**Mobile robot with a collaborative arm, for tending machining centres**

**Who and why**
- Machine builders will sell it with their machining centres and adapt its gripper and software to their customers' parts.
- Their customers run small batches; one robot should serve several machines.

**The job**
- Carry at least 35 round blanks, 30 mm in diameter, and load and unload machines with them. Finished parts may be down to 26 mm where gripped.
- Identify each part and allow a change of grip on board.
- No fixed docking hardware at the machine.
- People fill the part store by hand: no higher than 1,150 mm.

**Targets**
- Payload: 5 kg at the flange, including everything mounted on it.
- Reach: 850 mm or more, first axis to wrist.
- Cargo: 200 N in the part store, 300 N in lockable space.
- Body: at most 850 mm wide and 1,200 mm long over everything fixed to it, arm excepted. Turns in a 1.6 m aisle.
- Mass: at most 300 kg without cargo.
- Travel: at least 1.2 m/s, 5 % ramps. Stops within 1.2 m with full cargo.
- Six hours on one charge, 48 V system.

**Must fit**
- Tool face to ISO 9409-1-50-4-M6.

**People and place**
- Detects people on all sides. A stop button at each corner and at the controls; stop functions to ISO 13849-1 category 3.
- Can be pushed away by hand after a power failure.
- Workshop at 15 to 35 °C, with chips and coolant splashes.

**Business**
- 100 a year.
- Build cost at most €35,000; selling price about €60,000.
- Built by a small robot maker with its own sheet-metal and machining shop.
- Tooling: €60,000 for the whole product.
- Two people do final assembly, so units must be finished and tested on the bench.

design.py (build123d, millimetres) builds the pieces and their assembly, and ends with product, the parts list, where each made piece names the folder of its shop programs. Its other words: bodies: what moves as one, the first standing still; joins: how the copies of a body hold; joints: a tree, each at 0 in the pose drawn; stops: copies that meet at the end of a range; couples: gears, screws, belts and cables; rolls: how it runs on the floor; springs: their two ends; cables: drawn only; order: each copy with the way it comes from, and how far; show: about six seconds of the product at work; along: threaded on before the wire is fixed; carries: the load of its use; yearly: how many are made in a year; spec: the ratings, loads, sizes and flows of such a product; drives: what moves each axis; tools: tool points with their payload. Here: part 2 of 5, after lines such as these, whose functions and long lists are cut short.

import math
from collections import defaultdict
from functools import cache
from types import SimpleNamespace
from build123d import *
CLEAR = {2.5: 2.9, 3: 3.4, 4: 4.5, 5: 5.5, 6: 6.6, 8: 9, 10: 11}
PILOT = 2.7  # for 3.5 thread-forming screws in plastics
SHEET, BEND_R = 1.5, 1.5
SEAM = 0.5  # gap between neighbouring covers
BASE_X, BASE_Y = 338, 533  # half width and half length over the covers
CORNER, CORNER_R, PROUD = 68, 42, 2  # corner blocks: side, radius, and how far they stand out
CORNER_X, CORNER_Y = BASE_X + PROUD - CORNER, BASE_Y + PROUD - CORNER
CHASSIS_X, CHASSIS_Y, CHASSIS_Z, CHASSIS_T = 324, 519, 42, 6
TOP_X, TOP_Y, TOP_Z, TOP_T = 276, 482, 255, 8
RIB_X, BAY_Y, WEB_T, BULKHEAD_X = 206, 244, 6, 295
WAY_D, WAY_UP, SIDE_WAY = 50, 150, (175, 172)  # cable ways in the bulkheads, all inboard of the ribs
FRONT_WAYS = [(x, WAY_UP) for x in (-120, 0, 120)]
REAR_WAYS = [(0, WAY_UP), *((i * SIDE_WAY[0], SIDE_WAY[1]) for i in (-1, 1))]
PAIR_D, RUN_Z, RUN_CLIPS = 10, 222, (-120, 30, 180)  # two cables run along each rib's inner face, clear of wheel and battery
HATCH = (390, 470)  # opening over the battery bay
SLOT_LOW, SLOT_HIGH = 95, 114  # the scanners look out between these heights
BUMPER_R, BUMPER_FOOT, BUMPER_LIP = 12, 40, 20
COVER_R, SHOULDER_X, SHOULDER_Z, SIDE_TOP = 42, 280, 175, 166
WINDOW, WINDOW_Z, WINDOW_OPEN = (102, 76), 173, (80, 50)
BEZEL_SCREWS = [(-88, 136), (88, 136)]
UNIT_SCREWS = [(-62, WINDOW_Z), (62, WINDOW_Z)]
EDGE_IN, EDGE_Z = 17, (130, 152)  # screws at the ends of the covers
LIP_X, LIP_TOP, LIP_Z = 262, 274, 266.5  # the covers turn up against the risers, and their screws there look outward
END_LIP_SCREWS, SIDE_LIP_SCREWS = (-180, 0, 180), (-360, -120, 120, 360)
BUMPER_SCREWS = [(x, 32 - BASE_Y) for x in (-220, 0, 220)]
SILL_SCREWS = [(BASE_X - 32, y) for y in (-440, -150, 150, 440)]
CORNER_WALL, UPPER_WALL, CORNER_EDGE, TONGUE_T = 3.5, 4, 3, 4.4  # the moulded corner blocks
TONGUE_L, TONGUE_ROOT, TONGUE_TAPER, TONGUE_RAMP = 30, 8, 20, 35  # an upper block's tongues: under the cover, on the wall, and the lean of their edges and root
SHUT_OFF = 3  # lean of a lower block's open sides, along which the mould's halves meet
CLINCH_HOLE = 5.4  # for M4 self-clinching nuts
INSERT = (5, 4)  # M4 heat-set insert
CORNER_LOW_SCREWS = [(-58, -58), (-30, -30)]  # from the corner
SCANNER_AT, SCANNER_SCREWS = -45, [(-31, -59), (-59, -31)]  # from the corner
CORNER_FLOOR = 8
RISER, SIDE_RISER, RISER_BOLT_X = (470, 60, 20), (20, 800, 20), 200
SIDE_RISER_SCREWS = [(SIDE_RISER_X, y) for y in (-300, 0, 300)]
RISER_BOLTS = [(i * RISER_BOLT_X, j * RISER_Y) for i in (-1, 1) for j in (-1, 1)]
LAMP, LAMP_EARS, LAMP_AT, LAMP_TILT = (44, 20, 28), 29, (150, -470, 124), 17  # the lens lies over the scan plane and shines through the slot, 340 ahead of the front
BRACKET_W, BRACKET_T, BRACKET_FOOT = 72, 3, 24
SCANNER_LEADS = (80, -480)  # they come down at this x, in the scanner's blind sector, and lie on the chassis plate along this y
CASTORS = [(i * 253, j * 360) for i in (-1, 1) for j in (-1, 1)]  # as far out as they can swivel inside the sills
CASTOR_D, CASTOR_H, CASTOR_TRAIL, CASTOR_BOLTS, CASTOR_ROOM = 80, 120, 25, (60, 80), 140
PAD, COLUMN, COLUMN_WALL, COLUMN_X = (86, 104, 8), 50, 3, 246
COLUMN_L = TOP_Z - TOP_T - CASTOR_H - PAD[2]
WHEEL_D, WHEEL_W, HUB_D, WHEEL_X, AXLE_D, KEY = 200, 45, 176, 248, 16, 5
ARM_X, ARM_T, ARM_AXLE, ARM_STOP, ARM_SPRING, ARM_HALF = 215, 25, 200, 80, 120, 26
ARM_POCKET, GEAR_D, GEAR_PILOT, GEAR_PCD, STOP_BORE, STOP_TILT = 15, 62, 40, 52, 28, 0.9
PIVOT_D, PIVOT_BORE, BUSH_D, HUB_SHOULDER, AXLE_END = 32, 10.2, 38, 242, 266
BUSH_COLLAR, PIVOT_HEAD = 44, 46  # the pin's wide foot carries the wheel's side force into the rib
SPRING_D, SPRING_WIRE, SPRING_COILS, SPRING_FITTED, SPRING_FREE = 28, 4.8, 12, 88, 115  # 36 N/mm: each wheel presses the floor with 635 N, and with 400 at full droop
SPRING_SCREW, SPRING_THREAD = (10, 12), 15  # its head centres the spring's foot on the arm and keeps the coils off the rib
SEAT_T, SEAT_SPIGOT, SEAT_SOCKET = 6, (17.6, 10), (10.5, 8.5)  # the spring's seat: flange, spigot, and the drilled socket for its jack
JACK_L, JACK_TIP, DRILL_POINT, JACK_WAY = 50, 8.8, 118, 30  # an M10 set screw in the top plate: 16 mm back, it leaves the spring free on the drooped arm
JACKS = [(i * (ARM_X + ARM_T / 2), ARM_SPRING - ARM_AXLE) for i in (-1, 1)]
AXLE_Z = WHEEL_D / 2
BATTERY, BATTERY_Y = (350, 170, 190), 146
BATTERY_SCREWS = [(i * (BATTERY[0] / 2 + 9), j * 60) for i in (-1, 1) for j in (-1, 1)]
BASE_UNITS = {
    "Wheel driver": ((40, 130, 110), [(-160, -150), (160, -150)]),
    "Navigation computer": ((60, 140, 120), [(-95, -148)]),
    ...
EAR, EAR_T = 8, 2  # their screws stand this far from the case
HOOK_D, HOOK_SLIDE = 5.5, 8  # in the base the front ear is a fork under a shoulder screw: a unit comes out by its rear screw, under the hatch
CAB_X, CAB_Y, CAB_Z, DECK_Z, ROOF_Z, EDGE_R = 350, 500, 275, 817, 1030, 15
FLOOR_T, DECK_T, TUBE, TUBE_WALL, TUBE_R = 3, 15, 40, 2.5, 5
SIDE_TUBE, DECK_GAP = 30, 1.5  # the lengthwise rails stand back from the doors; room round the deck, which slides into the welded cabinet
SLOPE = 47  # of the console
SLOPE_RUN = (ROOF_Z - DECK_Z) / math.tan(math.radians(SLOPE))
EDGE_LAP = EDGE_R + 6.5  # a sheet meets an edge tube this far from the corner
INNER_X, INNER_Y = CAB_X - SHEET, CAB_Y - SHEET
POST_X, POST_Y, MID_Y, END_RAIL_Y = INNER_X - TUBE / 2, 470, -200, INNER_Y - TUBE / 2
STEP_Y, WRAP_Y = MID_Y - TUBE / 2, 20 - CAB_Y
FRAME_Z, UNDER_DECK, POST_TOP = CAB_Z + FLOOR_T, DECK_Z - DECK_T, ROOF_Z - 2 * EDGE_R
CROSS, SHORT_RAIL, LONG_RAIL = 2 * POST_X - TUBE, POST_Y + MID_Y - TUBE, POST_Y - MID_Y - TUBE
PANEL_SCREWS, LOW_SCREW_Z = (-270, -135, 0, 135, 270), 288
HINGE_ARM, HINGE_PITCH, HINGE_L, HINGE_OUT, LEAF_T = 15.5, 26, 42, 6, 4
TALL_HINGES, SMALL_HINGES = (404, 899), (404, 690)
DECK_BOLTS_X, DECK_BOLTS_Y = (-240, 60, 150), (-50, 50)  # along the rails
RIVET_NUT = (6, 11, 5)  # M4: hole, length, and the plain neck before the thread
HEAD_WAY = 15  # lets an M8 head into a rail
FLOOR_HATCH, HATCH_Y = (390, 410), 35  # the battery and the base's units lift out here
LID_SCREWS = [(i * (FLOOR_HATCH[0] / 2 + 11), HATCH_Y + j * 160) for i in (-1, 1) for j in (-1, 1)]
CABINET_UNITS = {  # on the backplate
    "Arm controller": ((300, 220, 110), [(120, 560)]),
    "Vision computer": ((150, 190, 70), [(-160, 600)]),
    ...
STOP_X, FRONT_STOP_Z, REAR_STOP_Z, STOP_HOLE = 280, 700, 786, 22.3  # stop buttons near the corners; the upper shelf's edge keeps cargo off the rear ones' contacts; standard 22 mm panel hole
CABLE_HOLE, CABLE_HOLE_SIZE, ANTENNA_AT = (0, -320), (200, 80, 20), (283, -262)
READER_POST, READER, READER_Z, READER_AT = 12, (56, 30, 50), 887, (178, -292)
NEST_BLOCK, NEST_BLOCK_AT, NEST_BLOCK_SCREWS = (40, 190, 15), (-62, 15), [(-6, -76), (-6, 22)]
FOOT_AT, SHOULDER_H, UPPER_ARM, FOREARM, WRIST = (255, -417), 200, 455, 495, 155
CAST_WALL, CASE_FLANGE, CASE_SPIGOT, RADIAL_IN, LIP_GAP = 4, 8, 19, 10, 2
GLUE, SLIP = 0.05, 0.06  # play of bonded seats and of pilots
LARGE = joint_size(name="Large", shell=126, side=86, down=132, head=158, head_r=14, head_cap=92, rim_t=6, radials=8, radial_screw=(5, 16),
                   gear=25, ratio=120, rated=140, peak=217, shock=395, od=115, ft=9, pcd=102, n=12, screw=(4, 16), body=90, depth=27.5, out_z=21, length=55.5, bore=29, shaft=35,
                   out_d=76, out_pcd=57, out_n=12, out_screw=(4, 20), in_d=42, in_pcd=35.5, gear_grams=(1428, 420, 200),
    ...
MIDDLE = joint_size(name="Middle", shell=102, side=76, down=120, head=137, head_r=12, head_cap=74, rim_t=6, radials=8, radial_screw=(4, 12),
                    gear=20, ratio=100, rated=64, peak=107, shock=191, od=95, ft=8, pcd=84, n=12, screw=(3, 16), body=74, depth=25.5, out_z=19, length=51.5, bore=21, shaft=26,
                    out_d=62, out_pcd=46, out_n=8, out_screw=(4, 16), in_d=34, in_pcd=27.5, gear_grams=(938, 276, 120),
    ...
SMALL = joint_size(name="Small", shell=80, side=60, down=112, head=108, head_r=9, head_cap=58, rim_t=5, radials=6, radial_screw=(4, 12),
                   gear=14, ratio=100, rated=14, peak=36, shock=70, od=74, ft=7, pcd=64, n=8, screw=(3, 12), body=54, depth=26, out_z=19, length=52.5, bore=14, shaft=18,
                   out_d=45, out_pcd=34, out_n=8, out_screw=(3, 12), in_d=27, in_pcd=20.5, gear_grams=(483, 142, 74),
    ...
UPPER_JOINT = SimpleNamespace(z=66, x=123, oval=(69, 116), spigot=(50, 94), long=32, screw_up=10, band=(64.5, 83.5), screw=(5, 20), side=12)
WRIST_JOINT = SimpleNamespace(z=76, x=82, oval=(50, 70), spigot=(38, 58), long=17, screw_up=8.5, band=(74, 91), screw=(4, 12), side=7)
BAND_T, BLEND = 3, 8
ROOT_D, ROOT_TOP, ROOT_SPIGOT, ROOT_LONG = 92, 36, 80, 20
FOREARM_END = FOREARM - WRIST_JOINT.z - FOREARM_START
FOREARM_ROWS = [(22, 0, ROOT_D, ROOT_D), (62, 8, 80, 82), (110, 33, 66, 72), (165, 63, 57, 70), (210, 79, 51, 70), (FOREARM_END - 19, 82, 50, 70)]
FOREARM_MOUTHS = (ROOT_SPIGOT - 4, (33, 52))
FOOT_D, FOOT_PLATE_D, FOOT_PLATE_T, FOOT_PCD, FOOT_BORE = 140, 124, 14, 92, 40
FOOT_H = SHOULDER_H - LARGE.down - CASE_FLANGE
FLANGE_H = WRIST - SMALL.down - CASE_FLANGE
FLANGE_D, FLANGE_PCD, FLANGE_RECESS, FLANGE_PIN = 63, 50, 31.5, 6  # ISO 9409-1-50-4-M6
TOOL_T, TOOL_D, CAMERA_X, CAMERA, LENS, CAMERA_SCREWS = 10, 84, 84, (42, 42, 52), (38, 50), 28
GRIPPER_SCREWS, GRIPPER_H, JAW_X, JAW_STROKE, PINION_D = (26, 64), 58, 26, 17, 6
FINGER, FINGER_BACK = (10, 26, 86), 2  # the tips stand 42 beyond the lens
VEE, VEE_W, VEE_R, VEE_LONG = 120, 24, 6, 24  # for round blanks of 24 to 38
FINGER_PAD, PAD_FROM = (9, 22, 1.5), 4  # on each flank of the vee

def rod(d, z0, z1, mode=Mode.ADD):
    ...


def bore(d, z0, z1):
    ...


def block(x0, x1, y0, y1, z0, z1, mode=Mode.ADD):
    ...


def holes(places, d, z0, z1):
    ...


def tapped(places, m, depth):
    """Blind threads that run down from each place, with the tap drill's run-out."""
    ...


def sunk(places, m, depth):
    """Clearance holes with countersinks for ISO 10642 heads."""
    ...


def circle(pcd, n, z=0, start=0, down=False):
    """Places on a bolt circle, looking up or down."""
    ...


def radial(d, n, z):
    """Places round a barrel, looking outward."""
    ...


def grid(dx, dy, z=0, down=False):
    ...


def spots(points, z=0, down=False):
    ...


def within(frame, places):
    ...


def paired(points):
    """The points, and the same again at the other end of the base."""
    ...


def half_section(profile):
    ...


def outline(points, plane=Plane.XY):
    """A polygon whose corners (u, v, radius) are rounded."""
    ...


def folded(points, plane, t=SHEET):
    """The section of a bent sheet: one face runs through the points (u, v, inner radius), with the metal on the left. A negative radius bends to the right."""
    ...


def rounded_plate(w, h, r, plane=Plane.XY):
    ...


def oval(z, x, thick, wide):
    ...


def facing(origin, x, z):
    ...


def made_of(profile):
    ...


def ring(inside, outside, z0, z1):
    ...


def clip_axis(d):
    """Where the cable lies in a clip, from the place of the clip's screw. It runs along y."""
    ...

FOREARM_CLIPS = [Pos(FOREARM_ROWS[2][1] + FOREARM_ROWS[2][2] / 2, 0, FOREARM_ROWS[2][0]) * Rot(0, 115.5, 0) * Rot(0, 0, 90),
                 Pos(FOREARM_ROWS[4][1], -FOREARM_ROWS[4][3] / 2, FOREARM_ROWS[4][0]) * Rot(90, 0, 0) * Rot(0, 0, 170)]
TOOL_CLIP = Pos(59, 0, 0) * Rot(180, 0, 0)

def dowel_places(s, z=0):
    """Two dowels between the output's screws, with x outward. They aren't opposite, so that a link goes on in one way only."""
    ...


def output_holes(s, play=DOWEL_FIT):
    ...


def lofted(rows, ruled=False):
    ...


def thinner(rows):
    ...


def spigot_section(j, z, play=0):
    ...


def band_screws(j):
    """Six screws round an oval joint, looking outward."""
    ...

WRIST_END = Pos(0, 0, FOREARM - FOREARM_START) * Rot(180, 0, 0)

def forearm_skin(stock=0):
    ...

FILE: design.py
@cache
def forearm_room(past=1):
    first, last = (ROOT_LONG + 2, 0, FOREARM_MOUTHS[0], FOREARM_MOUTHS[0]), (FOREARM_ROWS[-1][0], WRIST_JOINT.x, *FOREARM_MOUTHS[1])
    with BuildPart() as room:
        add(lofted([first, *thinner(FOREARM_ROWS)[1:-1], last]))
        extrude(oval(*first), -first[0] - past)
        extrude(oval(*last), FOREARM_END + past - last[0])
    return room.part


@cache
def make_forearm():
    j = WRIST_JOINT
    with BuildPart() as arm:
        add(forearm_skin())
        add(forearm_room(), mode=Mode.SUBTRACT)
        bore(ROOT_SPIGOT + SLIP, 0, ROOT_LONG + 0.5)
        extrude(spigot_section(j, FOREARM_END, SLIP), -j.long - 0.5, mode=Mode.SUBTRACT)
        sunk(radial(ROOT_D, 8, ROOT_LONG / 2), 4, 8)
        sunk(within(WRIST_END, band_screws(j)), j.screw[0], 10)
        holes(FOREARM_CLIPS, 4, 1, -CAST_WALL - 2)
    return arm.part


def band(j):
    with BuildPart() as rubber:
        extrude(oval(0, 0, j.oval[0] + 2 * BAND_T, j.oval[1] + 2 * BAND_T), j.band[1] - j.band[0])
        extrude(oval(0, 0, *j.oval), j.band[1] - j.band[0], mode=Mode.SUBTRACT)
    return rubber.part


@cache
def make_shoulder_band():
    return band(UPPER_JOINT)


@cache
def make_wrist_band():
    return band(WRIST_JOINT)


# ---------------------------------------------------------------- turned links, in the coordinates of the cartridge that carries them
def skirt(s):
    """The inside of a turned link, from its web out to the seam, and the rim there."""
    z = LIP_GAP - CASE_FLANGE
    return [(s.boss_d + SLIP, s.web_front, 0.5), (s.skirt_d, s.web_front), (s.skirt_d, z, 0.4), (s.shell + 2, z, 0.4)]


FOOT_SEAT = FOOT_H - FOOT_PLATE_T
FOOT_PROFILE = [*skirt(LARGE), (FOOT_D, FOOT_SEAT - 2), (FOOT_D, FOOT_H - SEAM, 0.5), (FOOT_PLATE_D + SLIP, FOOT_H - SEAM, 0.8), (FOOT_PLATE_D + SLIP, FOOT_SEAT),
                (FOOT_PLATE_D - 10, FOOT_SEAT), (FOOT_PLATE_D - 10, LARGE.web_back), (LARGE.boss_d + SLIP, LARGE.web_back, 0.5)]
FOOT_SCREWS, FOOT_PLATE_THREADS = radial(FOOT_D, 8, FOOT_H - FOOT_PLATE_T / 2 - 0.5), radial(FOOT_PLATE_D, 8, FOOT_PLATE_T / 2 + 0.5)
FOOT_PLATE_PROFILE = [(FOOT_BORE, 0, 1), (FOOT_PLATE_D, 0, 0.5), (FOOT_PLATE_D, FOOT_PLATE_T, 0.8), (FOOT_BORE, FOOT_PLATE_T, 1)]
ROOT_PROFILE = [*skirt(MIDDLE), (MIDDLE.shell + 2, MIDDLE.web_front - 6), (ROOT_D + 9, MIDDLE.web_front + 2), (ROOT_D, ROOT_TOP), (ROOT_SPIGOT, ROOT_TOP), (ROOT_SPIGOT, ROOT_TOP + ROOT_LONG, 0.8),
                (ROOT_SPIGOT - 14, ROOT_TOP + ROOT_LONG, 0.5), (ROOT_SPIGOT - 14, MIDDLE.web_back), (MIDDLE.boss_d + SLIP, MIDDLE.web_back, 0.5)]
FLANGE_PROFILE = [*skirt(SMALL), (SMALL.shell + 2, FLANGE_H - 9), (SMALL.shell - 4, FLANGE_H - 6), (FLANGE_D, FLANGE_H - 6), (FLANGE_D, FLANGE_H, 0.5),
                  (FLANGE_RECESS + 0.015, FLANGE_H, 0.5), (FLANGE_RECESS + 0.015, FLANGE_H - 6), (SMALL.boss_d + SLIP, FLANGE_H - 6, 0.4)]


@cache
def make_foot():
    with BuildPart() as foot:
        revolve(half_section(FOOT_PROFILE), Axis.Z)
        output_holes(LARGE)
        sunk(FOOT_SCREWS, 5, 10)
    return foot.part


@cache
def make_foot_plate():
    with BuildPart() as plate:
        revolve(half_section(FOOT_PLATE_PROFILE), Axis.Z)
        holes(circle(FOOT_PCD, 4, start=45), 8, 0, FOOT_PLATE_T)
        holes(circle(FOOT_PCD, 2), 6.02, 0, FOOT_PLATE_T)
        tapped(FOOT_PLATE_THREADS, 5, 10)
    return plate.part


@cache
def make_forearm_root():
    with BuildPart() as root:
        revolve(half_section(ROOT_PROFILE), Axis.Z)
        output_holes(MIDDLE)
        holes(radial(ROOT_SPIGOT, 8, ROOT_TOP + ROOT_LONG / 2), 4, 1, -8)
    return root.part


@cache
def make_tool_flange():
    with BuildPart() as flange:
        revolve(half_section(FLANGE_PROFILE), Axis.Z)
        output_holes(SMALL)
        holes(circle(SMALL.out_pcd, SMALL.out_n) + dowel_places(SMALL), 6, SMALL.web_back, FLANGE_H)
        holes(circle(FLANGE_PCD, 4, start=67.5), 6, SMALL.web_front, FLANGE_H)
        holes(circle(FLANGE_PCD, 1, start=22.5), FLANGE_PIN - 0.02, SMALL.web_front, FLANGE_H)
    return flange.part


# ---------------------------------------------------------------- tool: z = 0 is the flange's face
def tool_outline():
    with BuildSketch() as shape:
        Circle(TOOL_D / 2)
        with Locations(((CAMERA_X + CAMERA[0] / 2) / 2, 0)):
            RectangleRounded(CAMERA_X + CAMERA[0] / 2, CAMERA[1], 5)
        fillet([v for v in shape.vertices() if abs(math.hypot(v.X, v.Y) - TOOL_D / 2) < 0.01 and v.X > 0], 12)
    return shape.sketch


@cache
def make_tool_plate():
    with BuildPart() as plate:
        extrude(tool_outline(), TOOL_T)
        rod(FLANGE_RECESS - 0.03, 0, -4)
        chamfer(plate.faces().sort_by(Axis.Z)[0].edges(), 0.5)
        bore(13, -4, TOOL_T)
        sunk(circle(FLANGE_PCD, 4, TOOL_T, start=45), 6, TOOL_T)
        holes(circle(FLANGE_PCD, 1), FLANGE_PIN + 0.02, 0, TOOL_T)
        holes([*grid(*GRIPPER_SCREWS), TOOL_CLIP * Rot(180, 0, 0)], 4, 0, TOOL_T)
        holes(within(Pos(CAMERA_X, 0), grid(CAMERA_SCREWS, CAMERA_SCREWS)), CLEAR[3], 0, TOOL_T)
    return plate.part


JAW_Z = GRIPPER_H - 12  # floor of the jaws' guide


@cache
def make_gripper_body():
    with BuildPart() as body:
        extrude(rounded_plate(38, 74, 5), 5)
        extrude(rounded_plate(36, 54, 5), JAW_Z - 4)
        block(-9, 9, -JAW_X - 12, JAW_X + 12, JAW_Z - 6, GRIPPER_H)
        for side in (-1, 1):
            ends = (side * (JAW_X - JAW_STROKE - 8), side * (JAW_X + 8))
            block(-6.55, 6.55, *ends, JAW_Z, JAW_Z + 6.1, Mode.SUBTRACT)
            block(-4.05, 4.05, *ends, JAW_Z, GRIPPER_H, Mode.SUBTRACT)
        block(-6.55, 6.55, -JAW_X - 8, JAW_X + 8, JAW_Z - 4.1, JAW_Z, Mode.SUBTRACT)  # the racks
        bore(4.1, JAW_Z - 16, JAW_Z)
        holes(grid(*GRIPPER_SCREWS), CLEAR[4], 0, 5)
    return body.part


@cache
def make_gripper_pinion():
    return made_of([(0, JAW_Z - 15.9), (4, JAW_Z - 15.9), (4, JAW_Z - 4), (PINION_D - 0.2, JAW_Z - 4), (PINION_D - 0.2, JAW_Z - 0.2), (0, JAW_Z - 0.2)])


def jaw_screws(y):
    return [Pos(0, y, z) * Rot(-90, 0, 0) for z in (5, 13)]


@cache
def make_gripper_jaw():
    """z = 0 is the top of the guide; the finger is screwed to the lug's inner face."""
    with BuildPart() as jaw:
        block(-6.5, 6.5, -8, 8, -11.95, -5.95)
        block(-4, 4, -8, 8, -6, 1)
        block(PINION_D / 2, 6.5, -8, 0, -16, -11)
        block(PINION_D / 2, 6.5, -JAW_X - 6, 0, -16, -12.2)  # rack
        block(-6, 6, FINGER_BACK, 8, 0.5, 18)
        holes(jaw_screws(8), CLEAR[4], 0, FINGER_BACK - 8)
    return jaw.part


FINGER_FACE, VEE_SLOPE = FINGER_BACK - FINGER[0], 90 - VEE / 2
VEE_APEX = FINGER_FACE + VEE_W / 2 * math.tan(math.radians(VEE_SLOPE))
FINGER_PADS = [Pos(0, VEE_APEX, FINGER[2] - VEE_LONG / 2) * Rot(90, -i * VEE_SLOPE, 0) * Pos(i * (PAD_FROM + FINGER_PAD[0] / 2), 0) for i in (-1, 1)]


def finger_outline():
    long = FINGER[2]
    return outline([(FINGER_BACK, 1), (FINGER_BACK, long - 4), (FINGER_BACK - 1.5, long), (FINGER_FACE, long), (FINGER_FACE, 1)], Plane.YZ)


@cache
def make_finger():
    with BuildPart() as finger:
        extrude(finger_outline(), FINGER[1] / 2, both=True)
        vee = outline([(-VEE_W, 2 * FINGER_FACE - VEE_APEX), (VEE_W, 2 * FINGER_FACE - VEE_APEX), (0, VEE_APEX, VEE_R)], Plane.XY.offset(FINGER[2]))
        extrude(vee, -VEE_LONG, mode=Mode.SUBTRACT)
        holes(jaw_screws(FINGER_BACK), 4, 0, -FINGER[0])
    return finger.part


@cache
def make_finger_pad():
    with BuildPart() as pad:
        extrude(rounded_plate(*FINGER_PAD[:2], 1), FINGER_PAD[2])
    return pad.part


@cache
def make_camera():
    with BuildPart() as camera:
        extrude(rounded_plate(CAMERA[0], CAMERA[1], 4), CAMERA[2])
        rod(LENS[0] - 10, 0, CAMERA[2] + 8)
        rod(LENS[0] - 4, CAMERA[2] + 8, CAMERA[2] + LENS[1])
        rod(LENS[0], CAMERA[2] + 14, CAMERA[2] + 24)
        rod(LENS[0] + 2, CAMERA[2] + LENS[1] - 14, CAMERA[2] + LENS[1])
        bore(LENS[0] - 6, CAMERA[2] + LENS[1] - 4, CAMERA[2] + LENS[1])
        holes(grid(CAMERA_SCREWS, CAMERA_SCREWS), 3, 0, 7)
        with Locations(Pos(0, -CAMERA[1] / 2, 14) * Rot(90, 0, 0)):
            rod(13, 0, 10)  # M12 socket
    return camera.part


# ---------------------------------------------------------------- chassis; pieces that come twice are drawn for the front or the right
HALF_TURNS = (Rot(0, 0, 0), Rot(0, 0, 180))
CORNERS = [facing((i * (BASE_X + PROUD), j * (BASE_Y + PROUD), CHASSIS_Z), x, (0, 0, 1)) for i, j, x in ((1, -1, (0, -1, 0)), (-1, 1, (0, 1, 0)), (1, 1, (1, 0, 0)), (-1, -1, (-1, 0, 0)))]
WEB_H = TOP_Z - TOP_T - CHASSIS_Z
PIVOT = Pos(-ARM_AXLE, AXLE_Z)  # in a rib's plane
SWING_STOP = PIVOT * Rot(0, 0, -STOP_TILT) * Pos(ARM_STOP, 0)
RIB_CLIPS = [(y, RUN_Z - clip_axis(PAIR_D).position.X) for y in RUN_CLIPS]  # their screws
SCANNER_CLIPS = [turn * at * Pos(-clip_axis(PAIR_D).position.X, 0) for turn in HALF_TURNS for at in (Pos(SCANNER_LEADS[0], -440) * Rot(0, 0, 180), Pos(205, SCANNER_LEADS[1]) * Rot(0, 0, 90))]
LAMP_SEAT = Pos(0, LAMP_AT[1], LAMP_AT[2] - CHASSIS_Z) * Rot(90 + LAMP_TILT, 0, 0) * Pos(0, 0, -LAMP[2])  # on its bracket, looking along the beam
BRACKET_KNEE = LAMP_SEAT.position.Y + LAMP_SEAT.position.Z * math.tan(math.radians(LAMP_TILT))
BRACKET_SCREWS = [(i * LAMP_EARS / 2, BRACKET_KNEE + BRACKET_FOOT - 8) for i in (-1, 1)]
LAMP_SCREWS = within(LAMP_SEAT, spots([(-LAMP_EARS, 0), (LAMP_EARS, 0)]))


def ears(size):
    return [(0, j * (size[1] / 2 + EAR)) for j in (-1, 1)]


def unit_screws(units):
    return [(x + u, y + v) for size, places in units.values() for x, y in places for u, v in ears(size)]


def lamp_screws():
    return [(i * LAMP_AT[0] + x, y) for i in (-1, 1) for x, y in BRACKET_SCREWS]


@cache
def make_chassis_plate():
    with BuildPart() as plate:
        with BuildSketch():
            RectangleRounded(2 * CHASSIS_X, 2 * CHASSIS_Y, 20)
            with Locations(*CASTORS):
                Circle(CASTOR_ROOM / 2, mode=Mode.SUBTRACT)
            with Locations(*((math.copysign(CHASSIS_X, x), y) for x, y in CASTORS)):
                Rectangle(40, 80, mode=Mode.SUBTRACT)
            with Locations(*paired([(CHASSIS_X, 0)])):
                RectangleRounded(2 * (CHASSIS_X - RIB_X - WEB_T - 2), WHEEL_D + 10, 8, mode=Mode.SUBTRACT)
        extrude(amount=-CHASSIS_T)
        holes(paired(BUMPER_SCREWS + SILL_SCREWS) + unit_screws(BASE_UNITS) + lamp_screws() + SCANNER_CLIPS, 4, 0, -CHASSIS_T)
        holes([(x, y + BATTERY_Y) for x, y in BATTERY_SCREWS], 6, 0, -CHASSIS_T)
        for k, corner in enumerate(CORNERS):
            holes(within(corner, spots(CORNER_LOW_SCREWS + SCANNER_SCREWS * (k < 2), -CHASSIS_Z)), CLEAR[4], 0, -CHASSIS_T)
    return plate.part


@cache
def make_top_plate():
    with BuildPart() as plate:
        with BuildSketch():
            RectangleRounded(2 * TOP_X, 2 * TOP_Y, 14)
            RectangleRounded(*HATCH, 6, mode=Mode.SUBTRACT)
            with Locations(*paired([CABLE_HOLE])):
                RectangleRounded(240, 110, 25, mode=Mode.SUBTRACT)
        extrude(amount=-TOP_T)
        holes(paired(SIDE_RISER_SCREWS), 5, 0, -TOP_T)
        holes(RISER_BOLTS, 8, 0, -TOP_T)
        holes(JACKS, 10, 0, -TOP_T)
    return plate.part


@cache
def make_rib():
    """x runs along the base, y is the height over the floor."""
    with BuildPart() as rib:
        with BuildSketch():
            with Locations((0, CHASSIS_Z + WEB_H / 2)):
                Rectangle(2 * BAY_Y, WEB_H)
            with Locations((0, AXLE_Z - 5)):
                RectangleRounded(76, 140, 8, mode=Mode.SUBTRACT)  # the gear motor passes
            with Locations((-170, 180), (170, 180)):
                Circle(35, mode=Mode.SUBTRACT)
        extrude(amount=WEB_T)
        holes([PIVOT, SWING_STOP], PIVOT_BORE, 0, WEB_T)
        holes(RIB_CLIPS, 4, 0, WEB_T)
    return rib.part


@cache
def make_bulkhead():
    half = [(BULKHEAD_X, 0), (BULKHEAD_X, WEB_H - 30), (TOP_X - 2, WEB_H)]
    with BuildPart() as wall:
        extrude(outline(half + [(-x, z) for x, z in half[::-1]]), WEB_T)
        holes(FRONT_WAYS + REAR_WAYS[1:], WAY_D, 0, WEB_T)
    return wall.part


@cache
def make_grommet():
    lip, bore_d = WAY_D + 6, WAY_D - 6
    return made_of([(bore_d, -2, 0.8), (lip, -2, 0.8), (lip, 0), (WAY_D, 0), (WAY_D, WEB_T), (lip, WEB_T), (lip, WEB_T + 2, 0.8), (bore_d, WEB_T + 2, 0.8)])


def box_tube(w, h, wall, r, length):
    with BuildPart() as tube:
        with BuildSketch():
            RectangleRounded(w, h, r)
            RectangleRounded(w - 2 * wall, h - 2 * wall, r - wall, mode=Mode.SUBTRACT)
        extrude(amount=length)
    return tube.part


@cache
def make_castor_column():
    return box_tube(COLUMN, COLUMN, COLUMN_WALL, 2 * COLUMN_WALL, COLUMN_L)


@cache
def make_castor_pad():
    with BuildPart() as pad:
        extrude(rounded_plate(PAD[0], PAD[1], 8), PAD[2])
        holes(grid(*CASTOR_BOLTS), 8, 0, PAD[2])
        bore(10, 0, PAD[2])  # vent
    return pad.part


def end_lip_screws(y, z):
    return [Pos(x, y, z) * Rot(90, 0, 0) for x in END_LIP_SCREWS]


def side_lip_screws(x, z):
    return [Pos(x, y, z) * Rot(0, 90, 0) for y in SIDE_LIP_SCREWS]


RISER_THREADS, SIDE_RISER_THREADS = end_lip_screws(-RISER[1] / 2, LIP_Z - TOP_Z), side_lip_screws(LIP_X, LIP_Z - TOP_Z)


@cache
def make_riser():
    with BuildPart() as bar:
        block(-RISER[0] / 2, RISER[0] / 2, -RISER[1] / 2, RISER[1] / 2, 0, RISER[2])
        holes([(-RISER_BOLT_X, 0), (RISER_BOLT_X, 0)], CLEAR[8], 0, RISER[2])
        tapped(RISER_THREADS, 4, 10)
    return bar.part


@cache
def make_side_riser():
    w, l, h = SIDE_RISER
    with BuildPart() as bar:
        block(LIP_X - w, LIP_X, -l / 2, l / 2, 0, h)
        sunk(spots(SIDE_RISER_SCREWS, h), 5, h)
        tapped(SIDE_RISER_THREADS, 4, 10)
    return bar.part


CASTOR_AXLE = Pos(-CASTOR_TRAIL, 0, CASTOR_D / 2 - CASTOR_H) * Rot(90, 0, 0)


@cache
def make_castor_plate():
    with BuildPart() as plate:
        extrude(rounded_plate(85, 100, 7.5), -3)
        holes(grid(*CASTOR_BOLTS), CLEAR[8], 0, -3)
        revolve(half_section([(0, -3), (46, -3), (58, -7.5), (12, -7.5), (12, -15.7), (18, -15.7), (12, -18.7), (0, -18.7)]), Axis.Z)  # race and king pin
    return plate.part


@cache
def make_castor_fork():
    z = CASTOR_D / 2 - CASTOR_H
    with BuildPart() as fork:
        extrude(outline([(32, -13), (32, -23), (-CASTOR_TRAIL + 6, z - 13, 8), (-CASTOR_TRAIL - 15, z - 9, 8), (-32, -13)], Plane.XZ), 20.5, both=True)
        block(-CASTOR_D, CASTOR_D, -18, 18, -15.5, -CASTOR_H, Mode.SUBTRACT)
        revolve(half_section([(0, -13), (64, -13), (59, -7.6), (0, -7.6)]), Axis.Z)
        bore(12.2, 0, -20)
        with Locations(CASTOR_AXLE):
            rod(10, -21, 21)
            rod(14, 20.5, 25)
            rod(14, -20.5, -25)
    return fork.part


@cache
def make_castor_wheel():
    side = [(10.2, 17.8), (22, 17.8), (22, 7), (52, 7), (58, 16), (CASTOR_D, 16, 4)]
    return made_of(side + [(p[0], -p[1], *p[2:]) for p in side[::-1]])


# ---------------------------------------------------------------- wheel drive: z runs outward along the axle from the base's middle
def swing_arm_outline():
    """The same above and below, so that one arm serves both sides."""
    half = [(-ARM_HALF, ARM_HALF, 24), (ARM_AXLE - 60, ARM_HALF, 30), (ARM_AXLE - 22, 39, 30), (ARM_AXLE + 40, 39, 36)]
    return outline([(u, -v, r) for u, v, r in half] + half[::-1])


SPRING_FEET = [Pos(ARM_SPRING, i * ARM_HALF, ARM_T / 2) * Rot(-90 * i, 0, 0) for i in (1, -1)]


@cache
def make_swing_arm():
    with BuildPart() as arm:
        extrude(swing_arm_outline(), ARM_T)
        bore(BUSH_D, 0, ARM_T)
        holes([(ARM_STOP, 0)], STOP_BORE, 0, ARM_T)
        with Locations((ARM_AXLE, 0)):
            bore(GEAR_D + 2, 0, ARM_POCKET)
            bore(GEAR_PILOT + 0.03, 0, ARM_T)
            holes(circle(GEAR_PCD, 4, start=45), CLEAR[5], 0, ARM_T)
        tapped(SPRING_FEET, SPRING_SCREW[0], SPRING_THREAD)
    return arm.part


@cache
def make_pivot_bush():
    return made_of([(PIVOT_D, -2.9), (BUSH_COLLAR, -2.9), (BUSH_COLLAR, 0), (BUSH_D + 0.04, 0), (BUSH_D + 0.04, 22, 0.5), (PIVOT_D, 22)])


PIN_L = ARM_X + ARM_T + 0.2 - RIB_X - WEB_T
PIVOT_PIN_PROFILE = [(PIVOT_BORE, 0), (PIVOT_D - 0.08, 0, 0.6), (PIVOT_D - 0.08, PIN_L), (PIVOT_HEAD, PIN_L), (PIVOT_HEAD, PIN_L + 4, 0.5), (PIVOT_BORE, PIN_L + 4)]


@cache
def make_pivot_pin():
    return made_of(PIVOT_PIN_PROFILE)


SEAT_PROFILE = [(0, -SEAT_SPIGOT[1]), (SEAT_SPIGOT[0], -SEAT_SPIGOT[1], 1), (SEAT_SPIGOT[0], 0), (SPRING_D, 0, 0.4), (SPRING_D, SEAT_T, 0.4), (0, SEAT_T)]


def socket_floor(d):
    """The height of the drill's cone in the seat, at a diameter."""
    return SEAT_T - SEAT_SOCKET[1] + d / 2 / math.tan(math.radians(DRILL_POINT / 2))


@cache
def make_spring_seat():
    """z = 0 lies on the spring. The jack's tip centres itself in the socket's cone."""
    d = SEAT_SOCKET[0]
    with BuildPart() as seat:
        revolve(half_section(SEAT_PROFILE), Axis.Z)
        revolve(half_section([(0, socket_floor(0)), (d, socket_floor(d)), (d, SEAT_T), (0, SEAT_T)]), Axis.Z, mode=Mode.SUBTRACT)
    return seat.part


@cache
def make_wheel_spring():
    return ring(SPRING_D - 2 * SPRING_WIRE, SPRING_D, 0, SPRING_FITTED)


GEAR_FACE = ARM_X + ARM_POCKET

@cache
def make_wheel_motor():
    with BuildPart() as motor:
        rod(GEAR_PILOT, GEAR_FACE, GEAR_FACE + 3)
        rod(GEAR_D, GEAR_FACE - 70, GEAR_FACE)
        extrude(rounded_plate(60, 60, 8, Plane.XY.offset(GEAR_FACE - 70)), -105)
        extrude(rounded_plate(56, 56, 14, Plane.XY.offset(GEAR_FACE - 175)), -35)  # brake and encoder
        for z in (GEAR_FACE - 150, GEAR_FACE - 195):
            block(-10, 10, 20, 42, z - 9, z + 9)  # sockets
        block(-20, -14, 20, 60, GEAR_FACE - 183, GEAR_FACE - 177)  # the brake's hand release, reached through the hatch
        bore(20.1, GEAR_FACE - 25, GEAR_FACE + 3)
        holes(circle(GEAR_PCD, 4, GEAR_FACE, start=45), 5, 0, -12)
    return motor.part


KEY_ENDS = (HUB_SHOULDER + 2, AXLE_END - 2)


@cache
def make_wheel_motor_shaft():
    with BuildPart() as shaft:
        rod(20, GEAR_FACE - 24.9, HUB_SHOULDER)
        rod(AXLE_D - 0.01, HUB_SHOULDER, AXLE_END)
        block(AXLE_D / 2 - 3, AXLE_D, -KEY / 2, KEY / 2, *KEY_ENDS, Mode.SUBTRACT)
        bore(5, AXLE_END, AXLE_END - 13)
    return shaft.part


@cache
def make_wheel_key():
    with BuildPart() as key:
        block(AXLE_D / 2 - 3, AXLE_D / 2 + 2, -KEY / 2, KEY / 2, *KEY_ENDS)  # DIN 6885
    return key.part


HUB_FACE, KEYWAY = AXLE_END + 0.5, AXLE_D / 2 + 2.3
HUB_PROFILE = [(AXLE_D + 0.015, HUB_SHOULDER, 0.5), (36, HUB_SHOULDER, 0.5), (36, WHEEL_X), (HUB_D, WHEEL_X, 0.5), (HUB_D, WHEEL_X + WHEEL_W, 0.5), (HUB_D - 14, WHEEL_X + WHEEL_W, 1),
               (HUB_D - 14, HUB_FACE, 3), (AXLE_D + 0.015, HUB_FACE, 0.5)]


@cache
def make_wheel_hub():
    with BuildPart() as hub:
        revolve(half_section(HUB_PROFILE), Axis.Z)
        block(0, KEYWAY, -KEY / 2 - 0.01, KEY / 2 + 0.01, HUB_SHOULDER, HUB_FACE, Mode.SUBTRACT)
    return hub.part


@cache
def make_wheel_tread():
    half, r = WHEEL_W / 2 - 0.5, WHEEL_D / 2
    with BuildPart() as tread:  # crowned
        revolve(outline([(HUB_D / 2, -half), (r - 0.4, -half, 3), (r, 0), (r - 0.4, half, 3), (HUB_D / 2, half)], Plane.XZ), Axis.Z)
    return tread.part


HUB_WASHER = (28, 3)


@cache
def make_hub_washer():
    return ring(CLEAR[5], HUB_WASHER[0], 0, HUB_WASHER[1])


# ---------------------------------------------------------------- covers of the base
COVER_TOP = TOP_Z + SHEET
FRONT = facing((0, -BASE_Y, 0), (1, 0, 0), (0, -1, 0))  # on the end cover: across, up, outward
SIDE = facing((BASE_X, 0, 0), (0, 1, 0), (1, 0, 0))
END_SCREWS = [(i * (CORNER_X - EDGE_IN), z) for i in (-1, 1) for z in EDGE_Z]
SIDE_SCREWS = [(i * (CORNER_Y - EDGE_IN), z) for i in (-1, 1) for z in EDGE_Z]


@cache
def make_end_cover():
    with BuildPart() as cover:
        extrude(folded([(-CORNER_Y - SHEET, LIP_TOP), (-CORNER_Y - SHEET, COVER_TOP, -BEND_R), (-BASE_Y, COVER_TOP, COVER_R - SHEET), (-BASE_Y, SLOT_HIGH)], Plane.YZ), CORNER_X - SEAM, both=True)
        extrude(rounded_plate(WINDOW[0] + 0.8, WINDOW[1] + 0.8, 6.4, Plane(FRONT * Pos(0, WINDOW_Z))), 3, both=True, mode=Mode.SUBTRACT)
        holes(within(FRONT, spots(END_SCREWS + BEZEL_SCREWS)), CLEAR[4], 0, -SHEET)
        holes(end_lip_screws(-CORNER_Y, LIP_Z), CLEAR[4], 0, SHEET)
    return cover.part


@cache
def make_window_bezel():
    """z = 0 is the cover's outer face."""
    back, w = -SHEET - 9, BEZEL_SCREWS[1][0] + 8
    with BuildPart() as bezel:
        extrude(outline([(-w, 127, 4), (w, 127, 4), (w, 146, 4), (70, 160, 4), (70, WINDOW_Z + 14, 4), (-70, WINDOW_Z + 14, 4), (-70, 160, 4), (-w, 146, 4)], Plane.XY.offset(-SHEET)), back + SHEET)
        extrude(rounded_plate(*WINDOW, 6, Plane((0, WINDOW_Z, back))), 3 - back)
        chamfer(bezel.faces().sort_by(Axis.Z)[-1].edges(), 1.5)
        loft([rounded_plate(WINDOW_OPEN[0] + grow, WINDOW_OPEN[1] + grow, 3 + grow / 2, Plane((0, WINDOW_Z, z))) for z, grow in ((back, 0), (-2, 0), (3, 7))], ruled=True, mode=Mode.SUBTRACT)
        holes(BEZEL_SCREWS + UNIT_SCREWS, PILOT, back, -SHEET)
    return bezel.part


def window_unit(depth):
    back = -SHEET - 9
    with BuildPart() as unit:
        extrude(rounded_plate(WINDOW_OPEN[0] - 0.8, WINDOW_OPEN[1] - 0.8, 3, Plane((0, WINDOW_Z, -2))), -depth)
        extrude(rounded_plate(140, 24, 4, Plane((0, WINDOW_Z, back))), -2)
        holes(UNIT_SCREWS, CLEAR[4], back, back - 2)
    return unit.part


@cache
def make_obstacle_camera():
    return window_unit(45)


@cache
def make_charging_contacts():
    with BuildPart() as contacts:
        add(window_unit(30))
        block(-3, 3, WINDOW_Z - 25, WINDOW_Z + 25, -5, 0, Mode.SUBTRACT)
    return contacts.part


@cache
def make_shoulder_rail():
    with BuildPart() as rail:
        extrude(folded([(BASE_X, SIDE_TOP - 2), (BASE_X, SHOULDER_Z, BEND_R), (SHOULDER_X, COVER_TOP, BEND_R), (LIP_X + SHEET, COVER_TOP, -BEND_R), (LIP_X + SHEET, LIP_TOP)], Plane.XZ),
                CORNER_Y - SEAM, both=True)
        holes(side_lip_screws(LIP_X, LIP_Z), CLEAR[4], 0, SHEET)
    return rail.part


@cache
def make_side_panel():
    with BuildPart() as panel:
        extrude(folded([(BASE_X - 20, SLOT_HIGH), (BASE_X, SLOT_HIGH, BEND_R), (BASE_X, SIDE_TOP - 2 - SEAM)], Plane.XZ), CORNER_Y - SEAM, both=True)
        holes(within(SIDE, spots(SIDE_SCREWS)), CLEAR[4], 0, -SHEET)
    return panel.part


@cache
def make_light_strip():
    with BuildPart() as strip:
        block(BASE_X - 15, BASE_X - 4, 10 - CORNER_Y, CORNER_Y - 10, SLOT_HIGH - 5, SLOT_HIGH)
    return strip.part


def channel(face, plane):
    return folded([(face - BUMPER_FOOT, CHASSIS_Z), (face, CHASSIS_Z, BUMPER_R), (face, SLOT_LOW, BUMPER_R), (face - BUMPER_LIP, SLOT_LOW)], plane)


@cache
def make_bumper():
    with BuildPart() as bar:
        extrude(channel(BASE_Y, Plane((0, 0, 0), x_dir=(0, -1, 0), z_dir=(-1, 0, 0))), CORNER_X - SEAM, both=True)
        holes(BUMPER_SCREWS, CLEAR[4], CHASSIS_Z, CHASSIS_Z + SHEET)
    return bar.part


@cache
def make_sill():
    with BuildPart() as bar:
        extrude(channel(BASE_X, Plane.XZ), CORNER_Y - SEAM, both=True)
        holes(SILL_SCREWS, CLEAR[4], CHASSIS_Z, CHASSIS_Z + SHEET)
        holes(CASTORS, CASTOR_ROOM, CHASSIS_Z, CHASSIS_Z + SHEET)
    return bar.part


LOWER_CORNER_H = SLOT_LOW - CHASSIS_Z
LOWER_PARTING = LOWER_CORNER_H - CORNER_EDGE


def corner_body(inset):
    """A drafted block that is rounded in plan at the origin's corner and runs on toward -x and -y."""
    with BuildPart() as body:
        extrude(rounded_plate(300, 300, CORNER_R - inset, Plane((-150 - inset, -150 - inset, LOWER_CORNER_H))), inset - LOWER_CORNER_H, taper=1)
        fillet(body.edges().group_by(Axis.Z)[0], 7 - inset)
        if not inset:
            fillet(body.edges().group_by(Axis.Z)[-1], CORNER_EDGE)
    return body.part


def lower_corner_solid():
    with BuildPart() as solid:
        plan = outline([(-CORNER, -CORNER), (9, -CORNER), (9, 9), (-CORNER, 9)], Plane.XY.offset(LOWER_PARTING))
        for height in (CORNER_EDGE, -LOWER_PARTING):
            extrude(plan, height, taper=SHUT_OFF)
        add(corner_body(0), mode=Mode.INTERSECT)
    return solid.part


@cache
def make_lower_corner():
    """The origin is the base's corner, on the chassis plate."""
    with BuildPart() as corner:
        add(lower_corner_solid())
        add(corner_body(CORNER_WALL), mode=Mode.SUBTRACT)
        with Locations(*spots(CORNER_LOW_SCREWS + SCANNER_SCREWS, CORNER_WALL)):
            Cone(4.5, 4.3, CORNER_FLOOR - CORNER_WALL, align=(Align.CENTER, Align.CENTER, Align.MIN))
        for places, d in ((CORNER_LOW_SCREWS, PILOT), (SCANNER_SCREWS, CLEAR[4])):  # cored, with draft
            with Locations(*places):
                Cone(d / 2, d / 2 + 0.1, CORNER_FLOOR, align=(Align.CENTER, Align.CENTER, Align.MIN), mode=Mode.SUBTRACT)
    return corner.part


# Plan of an upper corner block at rising heights: z, x, y, radius
CORNER_ROWS = [(SIDE_TOP, 340, 535, 42), (174, 339, 535, 42), (184, 334.5, 535, 41), (197, 325.5, 535, 38), (213, 313.5, 534.5, 32), (228, 303, 532, 25),
               (241, 293.5, 525.5, 18), (251, 286.5, 515, 12.5), (258.5, 281, 499, 8)]
TONGUE_X, TONGUE_Y = BASE_X - SHEET, BASE_Y - SHEET  # the covers' inner faces


def corner_frame(hand):
    """Where an upper corner sits at the rear; hand 1 is the right one. Its z is the way the mould opens: along the diagonal, and a little upward."""
    return facing((hand * CORNER_X, CORNER_Y, SLOT_HIGH), (-1, hand, 0), (hand, 1, 0.3))


def corner_inserts(hand):
    end = within(HALF_TURNS[1] * FRONT, spots([p for p in END_SCREWS if p[0] * hand < 0], -SHEET))
    side = within(HALF_TURNS[hand < 0] * SIDE, spots([p for p in SIDE_SCREWS if p[0] * hand > 0], -SHEET))
    return within(corner_frame(hand).inverse(), end + side)


def corner_skin(wall):
    rows = CORNER_ROWS if not wall else [*CORNER_ROWS[:-1], (TOP_Z + 0.3, 283.5, 506, 10)]
    with BuildPart() as skin:
        plans = [rounded_plate(200, 200, r - wall, Plane((x - wall - 100, y - wall * max(1, (z - 217) / 18) - 100, z))) for z, x, y, r in rows]
        loft(plans)
        extrude(plans[0], SLOT_HIGH - SIDE_TOP)
    return skin.part


def upper_corner_solid():
    """The outside, which steps down under the covers with a bevel that lets the mould open along the diagonal."""
    with BuildPart() as solid:
        add(corner_skin(0))
        for step in ([(0, TONGUE_Y), (CORNER_X, TONGUE_Y, UPPER_WALL / 2), (CORNER_X + 12, TONGUE_Y + 10), (0, TONGUE_Y + 10)],
                     [(TONGUE_X, 0), (TONGUE_X, CORNER_Y, UPPER_WALL / 2), (TONGUE_X + 10, CORNER_Y + 12), (TONGUE_X + 10, 0)]):
            extrude(outline(step), CAB_Z, dir=(0, 0, 1), mode=Mode.SUBTRACT)
    return solid.part


def corner_tongue():
    """x runs from the cover's end toward the corner, z inward from the cover. The outside trims what lies before z = 0."""
    with BuildPart() as tongue:
        with BuildSketch(Plane.XY.offset(-1)):
            Rectangle(2 * TONGUE_L, SHOULDER_Z - SLOT_HIGH - 8)
        extrude(amount=TONGUE_T + 1, taper=TONGUE_TAPER)
        split(bisect_by=Plane(Pos(TONGUE_ROOT, 0, 0) * Rot(0, TONGUE_RAMP, 0)), keep=Keep.BOTTOM)
        fillet(tongue.edges().filter_by(lambda edge: edge.center().Z > 0), UPPER_WALL / 2)
    return tongue.part


def upper_corner_moulding(outside):
    """Hollows the outside, in its place at the rear right. Two tongues lie under the covers; the side one also backs the shoulder rail."""
    middle, room = (SHOULDER_Z + SLOT_HIGH + 1) / 2, corner_skin(UPPER_WALL)
    with BuildPart() as corner:
        add(outside)
        add(room, mode=Mode.SUBTRACT)
        block(CORNER_X, 2 * BASE_X, CORNER_Y, 2 * BASE_Y, 0, CAB_Z, Mode.INTERSECT)
        with Locations(facing((CORNER_X, TONGUE_Y, middle), (1, 0, 0), (0, -1, 0)), facing((TONGUE_X, CORNER_Y, middle), (0, 1, 0), (-1, 0, 0))):
            add(corner_tongue())
        roots = [e for e in corner.edges(Select.NEW) if e.center().X > CORNER_X + 0.1 and e.center().Y > CORNER_Y + 0.1 and room.shell().distance_to(e.center()) < 0.01]
        fillet(roots, UPPER_WALL / 2)
        add(outside, mode=Mode.INTERSECT)
    return corner.part


@cache
def make_upper_corner():
    with BuildPart() as corner:
        add(corner_frame(1).inverse() * upper_corner_moulding(upper_corner_solid()))
        holes(corner_inserts(1), INSERT[0], 0, -TONGUE_T)
    return corner.part


@cache
def make_upper_corner_mirrored():
    with BuildPart() as corner:
        add(mirror(make_upper_corner(), Plane.YZ, mode=Mode.PRIVATE))
    return corner.part


@cache
def make_threaded_insert():
    return ring(4, INSERT[0], -INSERT[1], 0)


@cache
def make_scanner():
    with BuildPart() as scanner:
        extrude(rounded_plate(52, 52, 10, Plane((SCANNER_AT, SCANNER_AT, CORNER_FLOOR))), 44)
        with Locations((SCANNER_AT, SCANNER_AT, CORNER_FLOOR + 44)):
            Cone(25, 21, 34, align=(Align.CENTER, Align.CENTER, Align.MIN))
        holes(spots(SCANNER_SCREWS, CORNER_FLOOR), 4, 0, 8)
        holes(spots(CORNER_LOW_SCREWS, CORNER_FLOOR), 6, 0, 5)
    return scanner.part


@cache
def make_spot_lamp():
    with BuildPart() as lamp:
        extrude(rounded_plate(2 * LAMP_EARS + 12, 16, 4), 2)
        extrude(rounded_plate(*LAMP[:2], 4), LAMP[2])
        extrude(rounded_plate(LAMP[0] - 4, LAMP[1] - 4, 2, Plane.XY.offset(LAMP[2])), -0.5, mode=Mode.SUBTRACT)  # lens
        holes([(-LAMP_EARS, 0), (LAMP_EARS, 0)], CLEAR[4], 0, 2)
    return lamp.part


@cache
def make_lamp_bracket():
    """It stands on the chassis plate, in the blind sector of both scanners, and leans forward."""
    top = (LAMP_SEAT * Pos(0, LAMP[1] / 2 + 2)).position
    with BuildPart() as bracket:
        extrude(folded([(top.Y, top.Z), (BRACKET_KNEE, 0, BRACKET_T), (BRACKET_KNEE + BRACKET_FOOT, 0)], Plane.YZ, BRACKET_T), BRACKET_W / 2, both=True)
        holes(BRACKET_SCREWS, CLEAR[4], 0, BRACKET_T)
        holes(LAMP_SCREWS, 4, 0, -BRACKET_T)
        holes([LAMP_SEAT], 10, 0, -BRACKET_T)  # the lamp's lead
    return bracket.part


# ---------------------------------------------------------------- electrical units
@cache
def make_battery():
    w, l, h = BATTERY
    with BuildPart() as pack:
        extrude(rounded_plate(w, l, 8), h - 14)
        extrude(rounded_plate(w + 32, l - 30, 4), 3)
        holes(BATTERY_SCREWS, CLEAR[6], 0, 3)
        for x in (-120, -80):
            with Locations((x, -60)):
                rod(16, 0, h)  # terminals
        with Locations((-40, -60)):
            rod(12, 0, h)  # M12 socket of the management board's CAN
        for x in (-w / 2 + 25, w / 2 - 25):
            block(x - 8, x + 8, -40, 50, 0, h - 4)  # folding handles
    return pack.part


def electrical_unit(name):
    w, l, h = size = {**BASE_UNITS, **CABINET_UNITS}[name][0]
    with BuildPart() as unit:
        extrude(rounded_plate(w, l, 3), h - 6)
        extrude(rounded_plate(min(w, 60), l + 4 * EAR, 3), EAR_T)
        holes(ears(size), CLEAR[4], 0, EAR_T)
        if name in BASE_UNITS:
            with Locations(ears(size)[0]):
                block(-w, w, -3, -2 * EAR, 0, EAR_T, Mode.SUBTRACT)
                block(-HOOK_D / 2 - 0.1, HOOK_D / 2 + 0.1, 0, -EAR, 0, EAR_T, Mode.SUBTRACT)
                bore(HOOK_D + 0.2, 0, EAR_T)
        for k in (-1, 0, 1):
            block(-min(w / 4, 20), min(w / 4, 20), (k - 0.35) * l / 3.4, (k + 0.35) * l / 3.4, 0, h)  # plugs
    return unit.part


def make_wheel_driver():
    return electrical_unit("Wheel driver")


def make_navigation_computer():
    return electrical_unit("Navigation computer")


def make_safety_controller():
    return electrical_unit("Safety controller")


def make_converter():
    return electrical_unit("Converter")


def make_contactor():
    return electrical_unit("Contactor")


def make_main_fuse():
    return electrical_unit("Main fuse")


def make_minus_bar():
    return electrical_unit("Minus bar")


def make_arm_controller():
    return electrical_unit("Arm controller")


def make_vision_computer():
    return electrical_unit("Vision computer")


def make_wireless_unit():
    return electrical_unit("Wireless unit")


def make_terminal_block():
    return electrical_unit("Terminal block")


def make_backup_battery():
    return electrical_unit("Backup battery")


@cache
def make_stop_body():
    with BuildPart() as body:
        rod(29.5, 0, 11)
        rod(22, 0, -13)
        rod(18, -13, -20)
        add(ring(17, 18, -17.5, -16), mode=Mode.SUBTRACT)  # the contacts snap in here
        bore(14.1, 11, 0)
    return body.part


@cache
def make_stop_head():
    with BuildPart() as head:
        revolve(outline([(0, 5), (7, 5), (7, 16), (15, 16), (15, 28, 5), (0, 30)], Plane.XZ), Axis.Z)
    return head.part


@cache
def make_stop_nut():
    return ring(22, 29, -SHEET - 6, -SHEET)


@cache
def make_stop_contacts():
    with BuildPart() as contacts:
        block(-14, 14, -19, 19, -14, -47)
        bore(18, -14, -20)
        add(ring(17.1, 18, -17.4, -16.1))
    return contacts.part


@cache
def make_push_button():
    with BuildPart() as button:
        rod(29.5, 0, 8)
        rod(22, -13, 10)
        rod(18, -13, -20)
        add(ring(17, 18, -17.5, -16), mode=Mode.SUBTRACT)  # the contacts snap in here
    return button.part


@cache
def make_push_button_nut():
    return make_stop_nut()


@cache
def make_push_button_contacts():
    return make_stop_contacts()


@cache
def make_selector():
    with BuildPart() as switch:
        rod(29.5, 0, 8)
        block(-3.5, 3.5, -13, 13, 8, 22)
        rod(22, 0, -13)
        rod(18, -13, -20)
        add(ring(17, 18, -17.5, -16), mode=Mode.SUBTRACT)  # the contacts snap in here
    return switch.part


@cache
def make_selector_nut():
    return make_stop_nut()


@cache
def make_selector_contacts():
    with BuildPart() as contacts:
        block(-16, 16, -16, 16, -14, -62)
        bore(18, -14, -20)
        add(ring(17.1, 18, -17.4, -16.1))
    return contacts.part


@cache
def make_antenna():
    with BuildPart() as antenna:
        revolve(outline([(3.5, -DECK_T), (GLAND_THREAD / 2, -DECK_T), (GLAND_THREAD / 2, 0), (20, 0), (20, 8), (17, 62, 12), (0, 62), (0, 0), (3.5, 0)], Plane.XZ), Axis.Z)
    return antenna.part


@cache
def make_isolator():
    with BuildPart() as switch:
        rod(44, 0, 8)
        block(-5, 5, -24, 24, 8, 24)
        rod(22, 0, -13)
        rod(18, -13, -20)
        add(ring(17, 18, -17.5, -16), mode=Mode.SUBTRACT)  # the contacts snap in here
    return switch.part


@cache
def make_isolator_nut():
    return make_stop_nut()


@cache
def make_isolator_contacts():
    with BuildPart() as contacts:
        block(-25, 25, -25, 25, -14, -70)
        bore(18, -14, -20)
        add(ring(17.1, 18, -17.4, -16.1))
    return contacts.part


# ---------------------------------------------------------------- frame of the cabinet: tubes run along z
def tube_holes(side, across, along):
    """Places on one side of a tube, looking outward."""
    return [Rot(0, 0, side) * Pos(TUBE / 2, across, z) * Rot(0, 90, 0) for z in along]


def hinge_holes(heights):
    return 180, 0, [z - FRAME_Z + k * HINGE_PITCH / 2 for z in heights for k in (-1, 1)], RIVET_NUT[0]


def centred(length, places):
    return [length / 2 + p for p in places]


SHORT_MID = (MID_Y - POST_Y) / 2
# Length, then rows of holes: (side in degrees, offset across, places along, diameter). Rails lie with +y up.
FRAME_TUBES = {
    "Short post": (UNDER_DECK - FRAME_Z,),
    "Short hinge post": (UNDER_DECK - FRAME_Z, hinge_holes(SMALL_HINGES)),
    "Tall post": (POST_TOP - FRAME_Z,),
    "Tall hinge post": (POST_TOP - FRAME_Z, hinge_holes(TALL_HINGES)),
    "Panel rail": (CROSS, (180, FRAME_Z + TUBE / 2 - LOW_SCREW_Z, centred(CROSS, PANEL_SCREWS), RIVET_NUT[0])),
    "Roof rail": (CROSS, (180, 0, centred(CROSS, PANEL_SCREWS), RIVET_NUT[0]), (90, 0, centred(CROSS, PANEL_SCREWS[::2]), RIVET_NUT[0])),
    "Deck rail": (CROSS, (90, 0, centred(CROSS, DECK_BOLTS_X), CLEAR[8]), (270, 0, centred(CROSS, DECK_BOLTS_X), HEAD_WAY)),
    "Deck side rail": (SHORT_RAIL, (90, 0, centred(SHORT_RAIL, DECK_BOLTS_Y), CLEAR[8]), (270, 0, centred(SHORT_RAIL, DECK_BOLTS_Y), HEAD_WAY)),
    "Short rail": (SHORT_RAIL,),
    "Long rail": (LONG_RAIL,),
}
LENGTHWISE = ("Deck side rail", "Short rail", "Long rail")


@cache
def make_frame_tube(name):
    """Each hole goes through one wall: the deck's screws sit inside their rails."""
    length, *rows = FRAME_TUBES[name]
    with BuildPart() as tube:
        add(box_tube(SIDE_TUBE if name in LENGTHWISE else TUBE, TUBE, TUBE_WALL, TUBE_R, length))
        for *row, d in rows:
            holes(tube_holes(*row), d, 1, -TUBE_WALL - 1)
    return tube.part


# Round tubes make the soft edges of the console and the roof. Their middle line turns at the knee.
KNEE_Y, KNEE_Z = SLOPE_RUN - CAB_Y + EDGE_R * math.tan(math.radians(SLOPE / 2)), ROOF_Z - EDGE_R
SLOPE_TUBE_L = (KNEE_Z - DECK_Z - DECK_GAP) / math.sin(math.radians(SLOPE))
EDGE_TUBES = {"slope": (SLOPE_TUBE_L, SLOPE - 90, SLOPE / 2), "left": (INNER_Y - KNEE_Y, -SLOPE / 2, 0), "right": (INNER_Y - STEP_Y, 0, 0), "console": (STEP_Y - KNEE_Y, -SLOPE / 2, 0)}
EDGE_WALL = 2


def edge_tube(length, start, end):
    """Along z; a mitre moves its cut by the tangent times x, which points out of the cabinet."""
    with BuildPart() as tube:
        add(ring(2 * EDGE_R - 2 * EDGE_WALL, 2 * EDGE_R, -2 * EDGE_R, length + 2 * EDGE_R))
        for z, mitre, keep in ((0, start, Keep.TOP), (length, end, Keep.BOTTOM)):
            split(bisect_by=Plane(Pos(0, 0, z) * Rot(0, -mitre, 0)), keep=keep)
    return tube.part


@cache
def make_slope_tube():
    return edge_tube(*EDGE_TUBES["slope"])


@cache
def make_left_roof_tube():
    return edge_tube(*EDGE_TUBES["left"])


@cache
def make_right_roof_tube():
    return edge_tube(*EDGE_TUBES["right"])


@cache
def make_console_tube():
    return edge_tube(*EDGE_TUBES["console"])


# ---------------------------------------------------------------- skin of the cabinet
WALL_TOP = ROOF_Z - EDGE_LAP
WALL_KNEE = (SLOPE_RUN - CAB_Y + EDGE_LAP * math.tan(math.radians(SLOPE / 2)), WALL_TOP)
WALL_FOOT = (EDGE_LAP / math.sin(math.radians(SLOPE)) - CAB_Y + DECK_GAP / math.tan(math.radians(SLOPE)), DECK_Z + DECK_GAP)
CONSOLE = Pos(0, -CAB_Y, DECK_Z) * Rot(SLOPE, 0, 0)  # across, up the slope, outward
FRONT_SCREWS = [(x, z) for x in PANEL_SCREWS for z in (LOW_SCREW_Z, DECK_Z - DECK_T / 2)]
REAR_SCREWS = [(x, z) for x in PANEL_SCREWS for z in (LOW_SCREW_Z, ROOF_Z - SHEET - TUBE / 2)]
FRONT_STOPS = [facing((i * STOP_X, -CAB_Y, FRONT_STOP_Z), (0, 0, 1), (0, -1, 0)) for i in (-1, 1)]
REAR_STOPS = [facing((i * STOP_X, CAB_Y, REAR_STOP_Z), (0, 0, 1), (0, 1, 0)) for i in (-1, 1)]
READER_HOLE = (READER_AT[0] + 4, READER_AT[1] + 29)
GLANDS, GLAND_THREAD = [READER_HOLE, ANTENNA_AT], 16  # M16 x 1.5, for the reader's gland and the antenna's stud
NEST_SCREWS = [(NEST_BLOCK_AT[0] + x, NEST_BLOCK_AT[1] + y) for x, y in NEST_BLOCK_SCREWS]  # on the regrip plate
DECK_BOLTS = [*((x, y) for x in DECK_BOLTS_X for y in (-END_RAIL_Y, MID_Y)), *((i * POST_X, SHORT_MID + y) for i in (-1, 1) for y in DECK_BOLTS_Y)]
DECK_EDGE_THREADS = [Pos(x, -INNER_Y, -DECK_T / 2) * Rot(90, 0, 0) for x in PANEL_SCREWS]
FOOT = Pos(*FOOT_AT, DECK_Z)


def front_plan(rear, x=INNER_X):
    return [(-x, rear), (-x, -INNER_Y, EDGE_R - SHEET), (x, -INNER_Y, EDGE_R - SHEET), (x, rear)]


@cache
def make_cabinet_floor():
    with BuildPart() as floor:
        extrude(outline(front_plan(INNER_Y)), FLOOR_T)
        holes(RISER_BOLTS, CLEAR[8], 0, FLOOR_T)
        holes(LID_SCREWS, CLINCH_HOLE, 0, FLOOR_T)
        holes(JACKS, JACK_WAY, 0, FLOOR_T)
        extrude(rounded_plate(*FLOOR_HATCH, 6, Plane((0, HATCH_Y, 0))), FLOOR_T, mode=Mode.SUBTRACT)
        for at in paired([CABLE_HOLE]):
            extrude(rounded_plate(*CABLE_HOLE_SIZE, Plane((*at, 0))), FLOOR_T, mode=Mode.SUBTRACT)
    return floor.part


@cache
def make_edge_trim():
    def rim(out, z):
        w, l, r = CABLE_HOLE_SIZE
        return rounded_plate(w + 2 * out, l + 2 * out, r + out, Plane.XY.offset(z))

    with BuildPart() as trim:
        for z in (-2, FLOOR_T):
            extrude(rim(4, z), 2)
        extrude(rim(0, 0), FLOOR_T)
        extrude(rim(-2.5, -2), FLOOR_T + 4, mode=Mode.SUBTRACT)
    return trim.part
